We need a pair of adjustable slip-joint pliers for plumbers and heating fitters who work in cupboards and behind boilers. They have to grip anything from a thin strip up to three-quarter-inch steel pipe, 26.9 mm outside. The pipe often runs close to a wall, so knuckles need to stay clear of it, and the jaws must get in between two fittings only 10 mm apart. On any pipe, one hand must reach round both handles, so no more than 90 mm over the grips. When the tool snaps shut, we want a finger's room between the handles, say 15 mm.

It lives in a tool-roll pocket: under 200 mm long, 60 mm wide when shut and 16 mm thick, and no more than 250 g. Reckon on a 300 N squeeze a hundred times a day, 250 days a year, for five years. Someone will also lean on it, so 450 N in the middle of the grips mustn't leave the handles bent by more than 0.5 mm. It gets wet and oily, and it shouldn't rust or slip in the hand.

We'd make about 50,000 a year, and I want each one to cost us no more than €6. We're a drop forge with our own machine shop. Bear in mind that we have no dipping tank for handles, and that any part gets one hardening only, with no second pass for its working edges.

## Design

**What the hand and the pipe ask for**

I take the hand as 100 mm from the pivot, the middle of the grips. With the work 24 mm from the pivot, an everyday squeeze gives 300 × 100 / 24 = 1,250 N on it. Adding the hand's 300 N, which acts at 40° to that, puts about 1,500 N on the pivot. The worst case is a 450 N squeeze on a thin rod pushed to the back of the jaws, 12 mm out: 3,750 N on the rod and about 4,100 N on the pivot. Five years of use is 100 × 250 × 5 = 125,000 squeezes.

**Decisions**

1. **The pivot moves.** With a fixed pivot, a 26.9 mm pipe sunk 2 mm into each jaw needs about 23 mm of opening, 24 mm out. That is a 57° swing. The hand positions spread by 2 × 100 × sin 28.5° = 95 mm, before any finger room, so the 90 mm reach is lost.

2. **Six settings, 4.9 mm apart.** Each step opens the jaws by about 4.8 mm, which equals 11 to 12° of swing. The handles are therefore never far open before the next setting takes over, and the grips span about 80 mm at worst on a pipe. Three settings over the same 24.5 mm would need 29° and about 109 mm. The sixth seat takes a 30 mm tube at 7°; in the fifth it would lie at about 18°.

3. **The pivot's own shape is the lock.** A button and spring would add pieces and drilling, which the €6 aim argues against. Instead, the slot is six overlapping round seats of 7.8 mm, with necks of 6.3 mm between them. The pivot is 7.7 mm round with flats 6 mm apart. Shut, its flats lie 75° to the slot, so its full 7.7 mm faces the necks and cannot pass. Open the handles 75° and the flats line up with the slot, with 0.3 mm to spare. The load mostly pushes the pivot along the slot, against the two cusps of the next neck or the slot's closed end, so the lock does not depend on friction.

4. **The arms lie one on the other.** The alternative is to pass one arm through a window in the other. An 8 mm jaw has to go through, so two 3.25 mm cheeks plus the rivet's head and washer make about 19 mm, over the 16 mm limit. Closing the cheeks afterwards would be another hot operation. Lapped arms with a low domed head and a flush-riveted washer come to 13.2 mm at the joint.

5. **Jaws at 40° to the handles.** This puts a hand 100 mm back 100 × sin 40° = 64 mm to the side of the jaws' direction. The jaws are 8 mm thick for the 10 mm gap.

6. **Teeth for pipe and for strip.** Each jaw has a recess 3.5 mm deep, with five coarse teeth on one flank and a plain flank opposite. The coarse teeth of the two jaws lean opposite ways, so turning the right way makes them bite. Fine teeth at 0.9 mm pitch hold strip at the tips.

7. **Steel where the slot weakens the arm.** Both arms are 42CrMo4, quenched and tempered to 48 HRC. With one hardening, that is a compromise between hard teeth and tough handles. A rib 1.4 mm high round the back of the slot makes the metal there 4.85 mm thick instead of 3.45 mm. The throat behind the upper jaw is one 3 mm arc, because a sharp corner would start cracks. I estimate 980 MPa there at 300 N on a 28 mm tube, still to be tested. The front arm's neck is easier: 450 × 63 / (7.3 × 8.9² / 6) is about 300 MPa before draft, edge rounding and the 0.5 mm deep panel, against a yield near 1,400 MPa. That arm's weak place is the keyed hole, where the steel is only 3.25 mm thick.

8. **Stops at both ends of the swing.** In the smallest setting the tips meet. In the others, a crowned shoulder on the front arm lands on the upper edge of the slotted arm's shank. That edge leans out by 2.5°, so wider settings stop sooner, up to about 4° in the last. Much more would lift the jaws off a 30 mm tube, which lies at 7°. Finger room in the widest settings therefore comes from the slotted arm's neck, which drops its handle 9 mm. The drop starts behind the reach of the front arm's jaw, which swings toward it as the tool opens. At 75.5° to 77° open, depending on the setting, the walls of the front arm's pocket meet the shank and hold the flats in line for sliding.

9. **Play set by the pivot, not by the riveter.** The washer seats on the pivot's shoulder, 8.79 mm long. The bare joint takes 8.6 mm and four painted faces 0.06 mm, which leaves 0.13 mm of play however hard the tail is spun. Forging scatter can exceed that, so each joint face must be milled to thickness from the forged seat opposite.

10. **Slim handles in soft sleeves.** The steel inside the grips is at most 9.2 mm wide, which saves mass. With no dipping tank, the grips are moulded TPE sleeves, stretched on. Their bores are 0.4 mm under the handle, whose swell and curve hold them.

**Making, at 50,000 a year**

- *Arms:* drop forged with one flat parting, 5° draft and 0.8 mm edge rounds. Panels, channel and rib stay as forged. Each joint face is milled in one holding. Teeth, seats, the shank's upper edge and the keyed hole are broached, so each of these runs straight through. Then harden, blast and paint.
- *Pivot:* 16MnCr5, cold headed, case-hardened and ground on the shoulder, zinc plated. The tail is masked from the case, so it stays soft enough to spin.
- *Washer:* C45, stamped in a progressive die, hardened and zinc plated.
- *Grips:* moulded on a core held at both ends, which leaves a 1.2 mm vent in the nib.
- *Bought in:* bar, wire, strip, TPE and paint; no catalogue parts. You name only a forge and a machine shop, so please say whether heading, stamping, moulding and plating must go outside.

**Assembly**

1. Press the pivot into the front arm's keyed hole, 0.02 mm tight.
2. Lay the slotted arm over the shoulder, teeth facing.
3. Put on the washer and spin the tail into its countersink.
4. Warm the grips and push on the upper, then the lower. Air leaves through the vents.
5. Oil the joint and try all six settings.

**Check against the brief**

- *26.9 mm pipe:* met; it sits in the fifth seat at about 10°, and the last seat takes 30 mm.
- *Thin strip:* met; the tips meet in the smallest setting.
- *Knuckles clear of the wall:* met by the 40° jaws; with the upper jaw against the wall and the handles 12° open, the upper grip is still about 50 mm from it at mid-grip.
- *10 mm gap:* met by the 8 mm jaws; the joint behind them is 13.2 mm thick and stays outside.
- *90 mm reach:* met, about 80 mm with pipe in the recess.
- *15 mm finger room:* met; the smallest setting leaves 28 mm. In the widest, the upper grip's mouth stays 10 + 9 = 19 mm from the lower grip, and the lower grip's mouth 7 + 9 = 16 mm from the front arm's bare neck. That 1 mm to spare must cover the forging tolerance, or the slotted arm's neck must drop further. Without the 9 mm drop in the slotted arm's neck, only the 10 and 7 mm would be left, and they could pinch a finger.
- *Size:* met, 180 × 58 × 14 mm in the smallest setting, against 200 × 60 × 16 mm; shut in the widest, the tool is about 190 mm long.
- *Mass:* not shown; 220 g is specified, not summed. Add up the pieces' volumes against the 250 g limit, then weigh the first samples.
- *125,000 squeezes at 300 N:* to be tested; I estimate about 400,000.
- *450 N with under 0.5 mm set:* to be tested, with a proof squeeze of 510 N for margin. On the worst tubes, or empty on the closing stop, I expect edges of the throat, slot or keyed hole to yield locally: the throat would see 980 × 450 / 300 = 1,470 MPa, over its yield. The lasting set must be worked out before release; if it tops 0.5 mm, the throat needs a deeper section.
- *Rust and grip when oily:* to be tested. Paint will wear off the teeth, so these need oil or another finish; the grips have no texture in the model yet, and need one moulded in.
- *€6:* not costed; material, making and assembly must be priced before release. Six pieces, no spring, button or thread, and surfaces left as forged all serve it.

Two more weak spots: a push at the end of a handle can cock the slide, so it is best moved by a thumb near the head. Hardening may also loosen the pivot's press fit; the flats, head and washer would still hold it, but the broach must be sized for the change measured on hardened arms.

design.py (build123d, millimetres) builds the pieces and their assembly, and ends with product, the parts list, where each made piece names the folder of its shop programs. Its other words: bodies: what moves as one, the first standing still; joins: how the copies of a body hold; joints: a tree, each at 0 in the pose drawn; after: joints that move first; holds_by: the pair that keeps a setting, or hand, or load; stops: copies that meet at the end of a range; order: each copy with the way it comes from, and how far; show: about six seconds of the product at work; stands: false if it is held, hung or bolted down; set: formed after fitting; yearly: how many are made in a year; spec: the ratings, loads, sizes and flows of such a product; turn: leaves its place by turning.

FILE: design.py
"""Multigrip slip-joint pliers, 180 mm. The arms and grips have the pivot as origin, and z = 0 where the arms meet."""
import math
from typing import NamedTuple

from build123d import *


# Both arms
JAW_T = 8
FACE_Z, BACK_Z = 3.3, -JAW_T / 2  # behind the jaws
DRAFT, EDGE_R = 5, 0.8
STEP_COVE, STEP_R = 2, 1  # under and over the step from arm to jaw
NECK_X = 48  # from here on the handles swell
JOINT_GAP, COAT = 0.1, 0.015  # between the bare joint faces; on each face
END_PLAY = 0.13  # what the coated arms keep along the pivot

# The slotted arm's joint face
COVE_R, COVE_IN = 4, 1.3  # up to the jaw; its wall lies COVE_IN inside the step's foot
RAMP_AT, RAMP_L = 37, 10.5  # up to the handle, along the slot
FLOOR_END = 37.6  # where the face runs out into the ramp, in a cove

# Beside the shank: along and across the slot, corner radius. Its upper flank is shaved upright,
# and leans out toward the handle, so that each wider seat stops the closing sooner
UPPER_FLANK = [(-9, 7.4, 0), (37.6, 9.4, 3), (41, 14, 0), (-9, 14, 0)]
LOWER_FLANK = [(27, -8.9, 0), (2, -8.9, 0), (-2, -11, 0), (27, -11, 0)]
BREAK = 0.3  # both edges are chamfered, to clear the roots of the stops

# The front arm's joint face is the floor of a pocket. Fully open, the shank slides between its two long walls;
# on closing, its crowned shoulder meets the upper flank before the grips can meet
POCKET = [(34, -9, 0), (7.7, -9, 1), (12.5, -21.5, 0), (-24, -21.5, 0),  # along and across the pivot's flats, corner radius
          (-24, 8, 0), (-7.2, 8.6, 1), (-5.2, 13, 10), (-3.2, 30, 0), (34, 30, 0)]
POCKET_R = 0.5
SCOOP_AT, SCOOP_WAY, SCOOP_D = (18, 3), (4, 5, 2), 16  # clears the ramp when fully open in the last seats

# Teeth, from the middle of the recess: along the line on which the jaws meet, and into the jaw
JAW_ANGLE = 40
RECESS_AT = (-24, 6)  # from the pivot, along and across that line
TIP_AT = -12.3
RUN_OUT, BROACH_T = 2, 12  # how far the broach reaches past the tip, and in front of the jaw
COARSE_N, COARSE_FIRST, COARSE_STEP, COARSE_FACE = 5, (-6.4, 0), (1.75, 0.65), (0.35, 0.8)
RECESS_APEX, RECESS_END = (1.6, 3.5), 7.2
FINE_PITCH, FINE_DEPTH, FINE_LAND = 0.9, 0.4, 0.2
FINE_TIP_N, FINE_ROOT_N = 5, 3

# Slot, and the channel round it
SLOT_ANGLE = -40
SEATS, SEAT_PITCH, SEAT_D, CUSP_R = 6, 4.9, 7.8, 0.5
TRAVEL = (SEATS - 1) * SEAT_PITCH
SLOT_WAY = Vector(1, 0).rotate(Axis.Z, SLOT_ANGLE)
CHANNEL_DEPTH, CHANNEL_SLOPE = 0.5, 45
CHANNEL = [(-7.8, -1.8, 5), (17.6, -23.1, 27), (27.2, -23.5, 0.4), (31.7, -18.6, 0.4), (0, 7.6, 5)]  # floor: x, y, corner radius
TRACK_W, TRACK_H, TRACK_SLOPE = 14.2, 1.4, 10  # a rib forged round the slot on the back: it stiffens the rails and carries the washer

# Sunken panels of the front arm: x, y, length, width, angle
PANELS = [(32.2, 8, 22.6, 5.7, 0), (-9.9, -7.9, 9.4, 3.3, 90)]
PANEL_DEPTH, PANEL_SLOPE = 0.5, 30

# Pivot: a shouldered rivet, pressed into the front arm. At work it lies nearly across the slot, and bears on both sides of its seat
HEAD_D, HEAD_RIM, HEAD_DOME, HEAD_R = 12.6, 1.7, 1.2, 0.4
RINGS, RING_R, RING_DEPTH = (3.1, 4.4, 5.4), 0.2, 0.06  # concentric marks on the head
SHOULDER_D, FLATS, FLATS_R, LEAD_IN = SEAT_D - 0.1, 6, 0.5, 0.3
SHOULDER_L = FACE_Z - BACK_Z + TRACK_H - JOINT_GAP + 4 * COAT + END_PLAY  # the washer seats on it, not on the arm
PRESS = 0.02  # the front arm's double-D hole is so much smaller
WASHER_D, WASHER_BORE, WASHER_T = 13, 5.2, 1.5  # hardened and countersunk
TAIL_D, SPUN_D = 5, 7  # the end that is spun flush into the washer
RELEASE = 75  # the opening at which the flats lie along the slot; they pass the necks from 61
FULL_OPEN = RELEASE + 0.5  # where the pocket's walls meet the shank
ON_TUBE = 7  # in the last seat, on a tube of 30

GRIP_T = [10.3, 11.9, 13.1, 13.8, 14, 13.9, 13.5, 12.9, 12.2]  # at even steps from mouth to bulb
GRIP_WALL, MOUTH_R = 1, 0.5
GRIP_TIGHT, VENT_D = 0.4, 1.2  # the bore is so much smaller than the handle; the air leaves through the nib
GRIP_ROUND, HANDLE_ROUND = 0.4, 0.33  # corner radius over a section's width
GRIP_END = [(1.7, 0.96), (3.2, 0.82), (4.4, 0.63), (5.6, 0.45), (6.4, 0.25)]  # bulb and drip nib: x past the last row, scale
HANDLE_W, HANDLE_END = 9.2, [(1.7, 0.9), (3.3, 0.62), (4.9, 0.22)]  # steel in the grips


class Arm(NamedTuple):
    side: int  # the way along z that its joint face looks
    outline: list  # as forged, with stock where it is broached: x, y, corner radius
    step_at: tuple  # centre of the curved step behind the jaw
    step_r: float  # radius at its foot
    root: list  # how the broached face ends, behind the teeth: along, into the jaw, corner radius
    grip_x: tuple  # mouth and bulb
    grip: list  # y and width at each GRIP_T


FRONT = Arm(
    side=-1, step_at=(-30.3, -7), step_r=16.4,
    root=[(13, 0, 0), (14, -0.2, 0), (15, -0.8, 0), (16.2, -2, 0)],
    outline=[(-33, -18.5, 0), (-31.2, -20.6, 0), (-14.7, -20.6, 44), (17.6, 3.2, 58), (NECK_X + 2, 3.3, 0),
             (NECK_X + 2, 12.1, 0), (3.5, 12.1, 31)],
    grip_x=(54.6, 131.4),
    grip=[(8, 11.3), (9.1, 10.9), (10.3, 10.2), (10.9, 9.8), (11, 9.6), (10.3, 9.6), (9, 9.7), (7.3, 10), (6.3, 10.5)])
SLOTTED = Arm(
    side=1, step_at=(-20.7, -21), step_r=17.5,
    root=[(15.3, 0, 3)],  # the throat, in one arc
    outline=[(-31.3, -20.2, 0), (-33.2, -17.9, 0), (-31.5, -6.8, 34), (-10.4, 18.2, 20.7), (37, -17.9, 9), (NECK_X + 2, -25, 0),
             (NECK_X + 2, -34.3, 0), (34, -26.4, 15), (17, -25.9, 31), (-10.4, -2.8, 2)],  # the neck drops behind the reach of the other jaw
    grip_x=(55.7, 140.5),
    grip=[(-31.7, 11.9), (-33.9, 11.5), (-35.6, 10.7), (-36.9, 10), (-37.5, 9.6), (-37.6, 9.5), (-37, 9.6), (-35.8, 9.9), (-35.1, 10.7)])
KEY_ANGLE = SLOT_ANGLE - RELEASE


def rounded_outline(corners):
    with BuildSketch() as outline:
        with BuildLine():
            FilletPolyline([c[:2] for c in corners], radius=[c[2] for c in corners], close=True)
        make_face()
    return outline.face()


def double_d(diameter, flats):
    with BuildSketch() as section:
        Circle(diameter / 2)
        Rectangle(2 * diameter, flats, mode=Mode.INTERSECT)
        fillet([corner for corner in section.vertices() if abs(corner.Y) > 1], FLATS_R)
    return section.sketch


def slot():
    """The seats in a row along x, with rounded cusps between them."""
    with BuildSketch() as seats:
        with GridLocations(SEAT_PITCH, 0, SEATS, 1, align=Align.MIN):
            Circle(SEAT_D / 2)
        fillet([cusp for cusp in seats.vertices() if abs(cusp.Y) > 1], CUSP_R)
    return seats.face()


def teeth(arm):
    """What is broached off a jaw. The two recesses are the same, turned half round."""
    def fine(start, count):
        tooth = [(FINE_LAND, 0), ((FINE_PITCH + FINE_LAND) / 2, FINE_DEPTH), (FINE_PITCH, 0)]
        return [(start + k * FINE_PITCH + s, t) for k in range(count) for s, t in tooth]

    tips = [Vector(COARSE_FIRST) + Vector(COARSE_STEP) * k for k in range(COARSE_N)]
    recess = [(p.X, p.Y) for tip in tips for p in (tip, tip + Vector(COARSE_FACE))] + [RECESS_APEX, (RECESS_END, 0)]
    corners = [(TIP_AT - RUN_OUT, -BROACH_T), (TIP_AT - RUN_OUT, 2 * RUN_OUT), (TIP_AT, 2 * RUN_OUT), (TIP_AT, 0),
               *fine(-RECESS_END - FINE_LAND - FINE_TIP_N * FINE_PITCH, FINE_TIP_N),
               *[(arm.side * s, t) for s, t in recess][::arm.side],
               *fine(RECESS_END, FINE_ROOT_N)]
    corners = [(s, t, 0) for s, t in corners] + arm.root + [(arm.root[0][0], -BROACH_T, 0)]
    along, across = RECESS_AT
    return Rot(Z=JAW_ANGLE) * rounded_outline([(along + s, across + arm.side * t, radius) for s, t, radius in corners][::-arm.side])


def grip_rows(arm):
    """x, y, width and thickness from mouth to bulb."""
    mouth, bulb = arm.grip_x
    step = (bulb - mouth) / (len(GRIP_T) - 1)
    return [(mouth + k * step, y, width, GRIP_T[k]) for k, (y, width) in enumerate(arm.grip)]


def end_rows(last, end):
    x, y, width, thick = last
    return [last] + [(x + past, y, width * scale, thick * scale) for past, scale in end]


def handle_rows(arm, less=0):
    return [(x, y, min(width - 2 * GRIP_WALL, HANDLE_W) - less, thick - 2 * GRIP_WALL - less) for x, y, width, thick in grip_rows(arm)]


def handle_section(x, y, width, thick):
    """Widest at the parting of the dies."""
    flat = width / 2 - thick / 2 * math.tan(math.radians(DRAFT))
    with BuildSketch(Plane((x, y), (0, 1, 0), (1, 0, 0))) as section:
        Polygon((width / 2, 0), (flat, thick / 2), (-flat, thick / 2), (-width / 2, 0), (-flat, -thick / 2), (flat, -thick / 2), align=None)
        bottom, _, top = section.vertices().group_by(Axis.Y)
        fillet(bottom + top, HANDLE_ROUND * width)
    return section.sketch.face()


def arm_blank(arm):
    """What both arms have: drafted flanks, a raised jaw, rounded edges and a handle."""
    with BuildPart() as blank:
        # Head and neck
        extrude(rounded_outline(arm.outline), JAW_T / 2, dir=(0, 0, 1))
        draft(blank.faces().filter_by(Plane.XY, reverse=True), Plane.XY, DRAFT)
        mirror(about=Plane.XY)
        with BuildSketch(Plane(arm.step_at, (1, 0, 0), (0, -1, 0))) as step:
            Rectangle(2 * NECK_X, JAW_T, align=(Align.MIN, Align.CENTER))
            with Locations((arm.step_r - STEP_COVE, FACE_Z)):
                RectangleRounded(3 * NECK_X, JAW_T, STEP_COVE, align=Align.MIN, mode=Mode.SUBTRACT)
            fillet(step.vertices().group_by(Axis.Y)[-1].sort_by(Axis.X)[-1], STEP_R)
        revolve(axis=Axis(arm.step_at, (0, 0, 1)), mode=Mode.INTERSECT)
        faces = blank.faces().filter_by(lambda face: abs(face.normal_at().Z) > 0.5)
        fillet([edge for edge in faces.edges() if sum(edge in face.edges() for face in faces) == 1], EDGE_R)
        split(bisect_by=Plane.YZ.offset(NECK_X), keep=Keep.BOTTOM)

        # Handle
        rows = handle_rows(arm)
        loft([blank.faces().sort_by(Axis.X)[-1], *[handle_section(*row) for row in rows]])
        loft([handle_section(*row) for row in end_rows(rows[-1], HANDLE_END)])
    return blank.part


def front_body(stock=0):
    """The front arm without teeth and hole. With stock, its pocket is as forged: smaller, and coved."""
    with BuildPart() as pocket:
        with BuildSketch(Plane.XY.offset(JOINT_GAP / 2 - stock)):
            add(rounded_outline(POCKET), rotation=KEY_ANGLE)
            if stock:
                offset(amount=-stock)
        extrude(amount=-JAW_T)
        fillet(pocket.faces().sort_by(Axis.Z)[-1].edges(), COVE_R if stock else POCKET_R)
    with BuildPart() as body:
        add(arm_blank(FRONT))
        add(pocket.part, mode=Mode.SUBTRACT)
        with BuildSketch(Plane.XY.offset(FACE_Z)):
            for x, y, length, width, angle in PANELS:
                with Locations((x, y)):
                    SlotOverall(length, width, rotation=angle)
        extrude(amount=-PANEL_DEPTH, taper=PANEL_SLOPE, mode=Mode.SUBTRACT)
    return body.part


def slotted_body(stock=0):
    """The slotted arm without teeth and slot. With stock, its cove and joint face are as forged."""
    floor, rise = -JOINT_GAP / 2, FACE_Z + JOINT_GAP / 2
    with BuildPart() as room:
        with BuildSketch(Plane(SLOTTED.step_at, (1, 0, 0), (0, -1, 0))) as cove:
            with Locations((SLOTTED.step_r - COVE_IN + stock, floor + stock)):
                Rectangle(2 * NECK_X, JAW_T, align=Align.MIN)
            fillet(cove.vertices().sort_by_distance((0, 0, 0))[0], COVE_R)
        revolve(axis=Axis(SLOTTED.step_at, (0, 0, 1)))
        with BuildSketch(Plane.XZ.rotated((0, 0, SLOT_ANGLE))):
            Polygon((-NECK_X, floor), (RAMP_AT, floor), (RAMP_AT + 2 * RAMP_L, floor + 2 * rise), (-NECK_X, floor + 2 * rise), align=None)
            with Locations((FLOOR_END + COVE_R, floor + stock)):
                RectangleRounded(JAW_T * 2, JAW_T * 2, COVE_R, align=(Align.MAX, Align.MIN))
        extrude(amount=NECK_X, both=True, mode=Mode.INTERSECT)
    with BuildPart() as body:
        add(arm_blank(SLOTTED))
        add(room.part, mode=Mode.SUBTRACT)
        with BuildSketch(Plane.XY.offset(floor - CHANNEL_DEPTH)):
            add(rounded_outline(CHANNEL))
        extrude(amount=FACE_Z, taper=-CHANNEL_SLOPE, mode=Mode.SUBTRACT)
        with BuildSketch(Plane.XY.offset(BACK_Z)):
            SlotCenterPoint(SLOT_WAY * TRAVEL / 2, (0, 0), TRACK_W)
        extrude(amount=-TRACK_H, taper=TRACK_SLOPE)
    return body.part


def make_front_arm():
    with BuildPart() as arm:
        add(front_body())

        # Scoop in the joint face
        with BuildSketch(Plane.XY.offset(JOINT_GAP / 2).rotated((0, 0, KEY_ANGLE))), Locations(SCOOP_AT):
            Circle(SCOOP_D / 2)
        extrude(amount=JAW_T, dir=Vector(SCOOP_WAY).rotate(Axis.Z, KEY_ANGLE), mode=Mode.SUBTRACT)

        # Teeth and keyed hole
        with BuildSketch():
            add(teeth(FRONT))
            add(double_d(SHOULDER_D - PRESS, FLATS - PRESS), rotation=KEY_ANGLE)
        extrude(amount=JAW_T, both=True, mode=Mode.SUBTRACT)
    return arm.part


def make_slotted_arm():
    with BuildPart() as arm:
        add(slotted_body())

        # Teeth, seats and upper flank
        with BuildSketch():
            add(teeth(SLOTTED))
            add([slot(), rounded_outline(UPPER_FLANK)], rotation=SLOT_ANGLE)
        extrude(amount=JAW_T, both=True, mode=Mode.SUBTRACT)

        # Chamfers along the shank
        with BuildSketch(Plane.XY.offset(-JOINT_GAP / 2 - BREAK)):
            add([rounded_outline(UPPER_FLANK), rounded_outline(LOWER_FLANK)], rotation=SLOT_ANGLE)
        extrude(amount=3 * BREAK, taper=-45, mode=Mode.SUBTRACT)
    return arm.part


def grip_skin(arm):
    """A grip's outer shape."""
    rows = grip_rows(arm)
    with BuildPart() as skin:
        for sections in (rows, end_rows(rows[-1], GRIP_END)):
            for x, y, width, thick in sections:
                with BuildSketch(Plane((x, y), (0, 1, 0), (1, 0, 0))):
                    RectangleRounded(width, thick, GRIP_ROUND * min(width, thick))
            loft()
        fillet(skin.faces().sort_by(Axis.X)[0].edges(), MOUTH_R)
    return skin.part


def grip_bore(arm):
    """A grip's hollow, before it is stretched."""
    rows = handle_rows(arm, GRIP_TIGHT)
    with BuildPart() as bore:
        for sections in (rows, end_rows(rows[-1], HANDLE_END)):
            loft([handle_section(*row) for row in sections])
        with BuildSketch(Plane(rows[-1][:2], z_dir=(1, 0, 0))):
            Circle(VENT_D / 2)
        extrude(amount=GRIP_END[-1][0] + 2 * VENT_D)
    return bore.part


def make_upper_grip():
    with BuildPart() as grip:
        add(grip_skin(FRONT))
        add(grip_bore(FRONT), mode=Mode.SUBTRACT)
    return grip.part


def make_lower_grip():
    with BuildPart() as grip:
        add(grip_skin(SLOTTED))
        add(grip_bore(SLOTTED), mode=Mode.SUBTRACT)
    return grip.part


def make_pivot():
    """z = 0 is the underside of the head."""
    end_z = -SHOULDER_L - WASHER_T
    with BuildPart() as pivot:
        # Domed head
        with BuildSketch(Plane.XZ) as head:
            with BuildLine():
                Polyline((0, HEAD_RIM + HEAD_DOME), (0, 0), (HEAD_D / 2, 0), (HEAD_D / 2, HEAD_RIM))
                dome = TangentArc((0, HEAD_RIM + HEAD_DOME), (HEAD_D / 2, HEAD_RIM), tangent=(1, 0))
            make_face()
            fillet(head.vertices().group_by(Axis.X)[-1], HEAD_R)
            with Locations(*[dome @ (2 * radius / HEAD_D) + Vector(0, RING_R - RING_DEPTH) for radius in RINGS]):
                Circle(RING_R, mode=Mode.SUBTRACT)
        revolve(axis=Axis.Z)

        # Flatted shoulder, with a lead-in
        extrude(double_d(SHOULDER_D, FLATS), -SHOULDER_L)
        with BuildSketch(Plane.XZ), Locations((SHOULDER_D / 2, -SHOULDER_L)):
            RegularPolygon(LEAD_IN, 4)
        revolve(axis=Axis.Z, mode=Mode.SUBTRACT)

        # Tail, spun out to a cone of 90 degrees
        with BuildSketch(Plane.XZ):
            Polygon((0, end_z), (SPUN_D / 2, end_z), (TAIL_D / 2, end_z + (SPUN_D - TAIL_D) / 2), (TAIL_D / 2, -SHOULDER_L), (0, -SHOULDER_L), align=None)
        revolve(axis=Axis.Z)
    return pivot.part


def make_washer():
    """z = 0 is the face that seats on the pivot's shoulder."""
    with BuildPart() as washer:
        with BuildSketch():
            Circle(WASHER_D / 2)
        extrude(amount=WASHER_T)
        with Locations((0, 0, WASHER_T)):
            CounterSinkHole(WASHER_BORE / 2, SPUN_D / 2, counter_sink_angle=90)
    return washer.part


MID_Z = max(GRIP_T) / 2
HEAD_Z = MID_Z + FACE_Z
if __name__ == "__main__":
    assembly = Compound(children=[
        Location((0, 0, MID_Z)) * make_slotted_arm(),  # Slotted arm-1
        Location((0, 0, MID_Z)) * make_lower_grip(),  # Lower grip-1
        Location((0, 0, MID_Z)) * make_front_arm(),  # Front arm-1
        Location((0, 0, MID_Z)) * make_upper_grip(),  # Upper grip-1
        Location((0, 0, HEAD_Z), (0, 0, KEY_ANGLE)) * make_pivot(),  # Pivot-1
        Location((0, 0, HEAD_Z - SHOULDER_L), (180, 0, 0)) * make_washer(),  # Washer-1
    ])

STEEL = {"material": "alloy steel 42CrMo4", "finish": "#a8998a matt metallic paint"}
VINYL = {"material": "TPE", "finish": "#d8141a plastic"}
product = {
    "name": "Multigrip slip-joint pliers, 180 mm",
    "yearly": 50000,
    "pieces": {
        "Slotted arm": {"folder": "slotted_arm", **STEEL},
        "Front arm": {"folder": "front_arm", **STEEL},
        "Lower grip": {"folder": "lower_grip", **VINYL},
        "Upper grip": {"folder": "upper_grip", **VINYL},
        "Pivot": {"folder": "pivot", "material": "case-hardening steel 16MnCr5", "finish": "zinc steel", "set": True},
        "Washer": {"folder": "washer", "material": "steel C45", "finish": "zinc steel"},
    },
    "bodies": {"slotted": ["Slotted arm-1", "Lower grip-1"], "front": ["Front arm-1", "Upper grip-1", "Pivot-1", "Washer-1"]},
    "joins": [["Pivot-1", "Front arm-1", "press"], ["Lower grip-1", "Slotted arm-1", "press"], ["Upper grip-1", "Front arm-1", "press"], ["Pivot-1", "Washer-1", "stake"]],
    # The hand holds only the turn; the slide is held by shape, as the pivot lies crosswise in a seat, wider than the necks
    # The turn's range and stops are the first seat's: in the others the shoulder stops the closing, at 0 to 4 degrees
    "joints": [{"name": "pivot", "type": "turn-slide", "on": "slotted", "moves": "front", "at": (0, 0, MID_Z), "axis": SLOT_WAY, "about": (0, 0, 1),
                "range": {"turn": [0, FULL_OPEN], "slide": [0, TRAVEL]}, "after": {"pivot.turn": RELEASE}, "holds_by": "hand"}],
    "stops": [{"joint": "pivot.turn", "at": 0, "between": ["Front arm-1", "Slotted arm-1"]},
              {"joint": "pivot.turn", "at": FULL_OPEN, "between": ["Front arm-1", "Slotted arm-1"]},
              {"joint": "pivot.slide", "at": 0, "between": ["Pivot-1", "Slotted arm-1"]},
              {"joint": "pivot.slide", "at": TRAVEL, "between": ["Pivot-1", "Slotted arm-1"]}],
    "order": [
        {"put": ["Front arm-1"]},
        {"put": ["Pivot-1"], "from": (0, 0, 1), "travel": 20},
        {"put": ["Slotted arm-1"], "from": (0, 0, -1), "travel": 20},
        {"put": ["Washer-1"], "from": (0, 0, -1), "travel": 10},  # then the pivot's tail is spun
        {"put": ["Upper grip-1"], "from": (1, 0, 0), "travel": 100},
        {"put": ["Lower grip-1"], "from": (1, 0, 0), "travel": 100},
    ],
    "show": [{"move": {"pivot.turn": RELEASE}, "seconds": 1}, {"move": {"pivot.slide": TRAVEL}, "seconds": 1}, {"move": {"pivot.turn": ON_TUBE}, "seconds": 1},
             {"move": {"pivot.turn": RELEASE}, "seconds": 1}, {"move": {"pivot.slide": 0}, "seconds": 1}, {"move": {"pivot.turn": 0}, "seconds": 1}],
    "stands": False,  # a hand tool
    "spec": {"size": [180, 58, 14], "grams": 220,
             "loads": [{"on": "Upper grip-1", "newtons": 510, "way": (0, -1, 0), "at": (100, 15, MID_Z)},  # proof squeeze, 51 N m
                       {"on": "Lower grip-1", "newtons": 510, "way": (0, 1, 0), "at": (100, -42, MID_Z)}]},
}
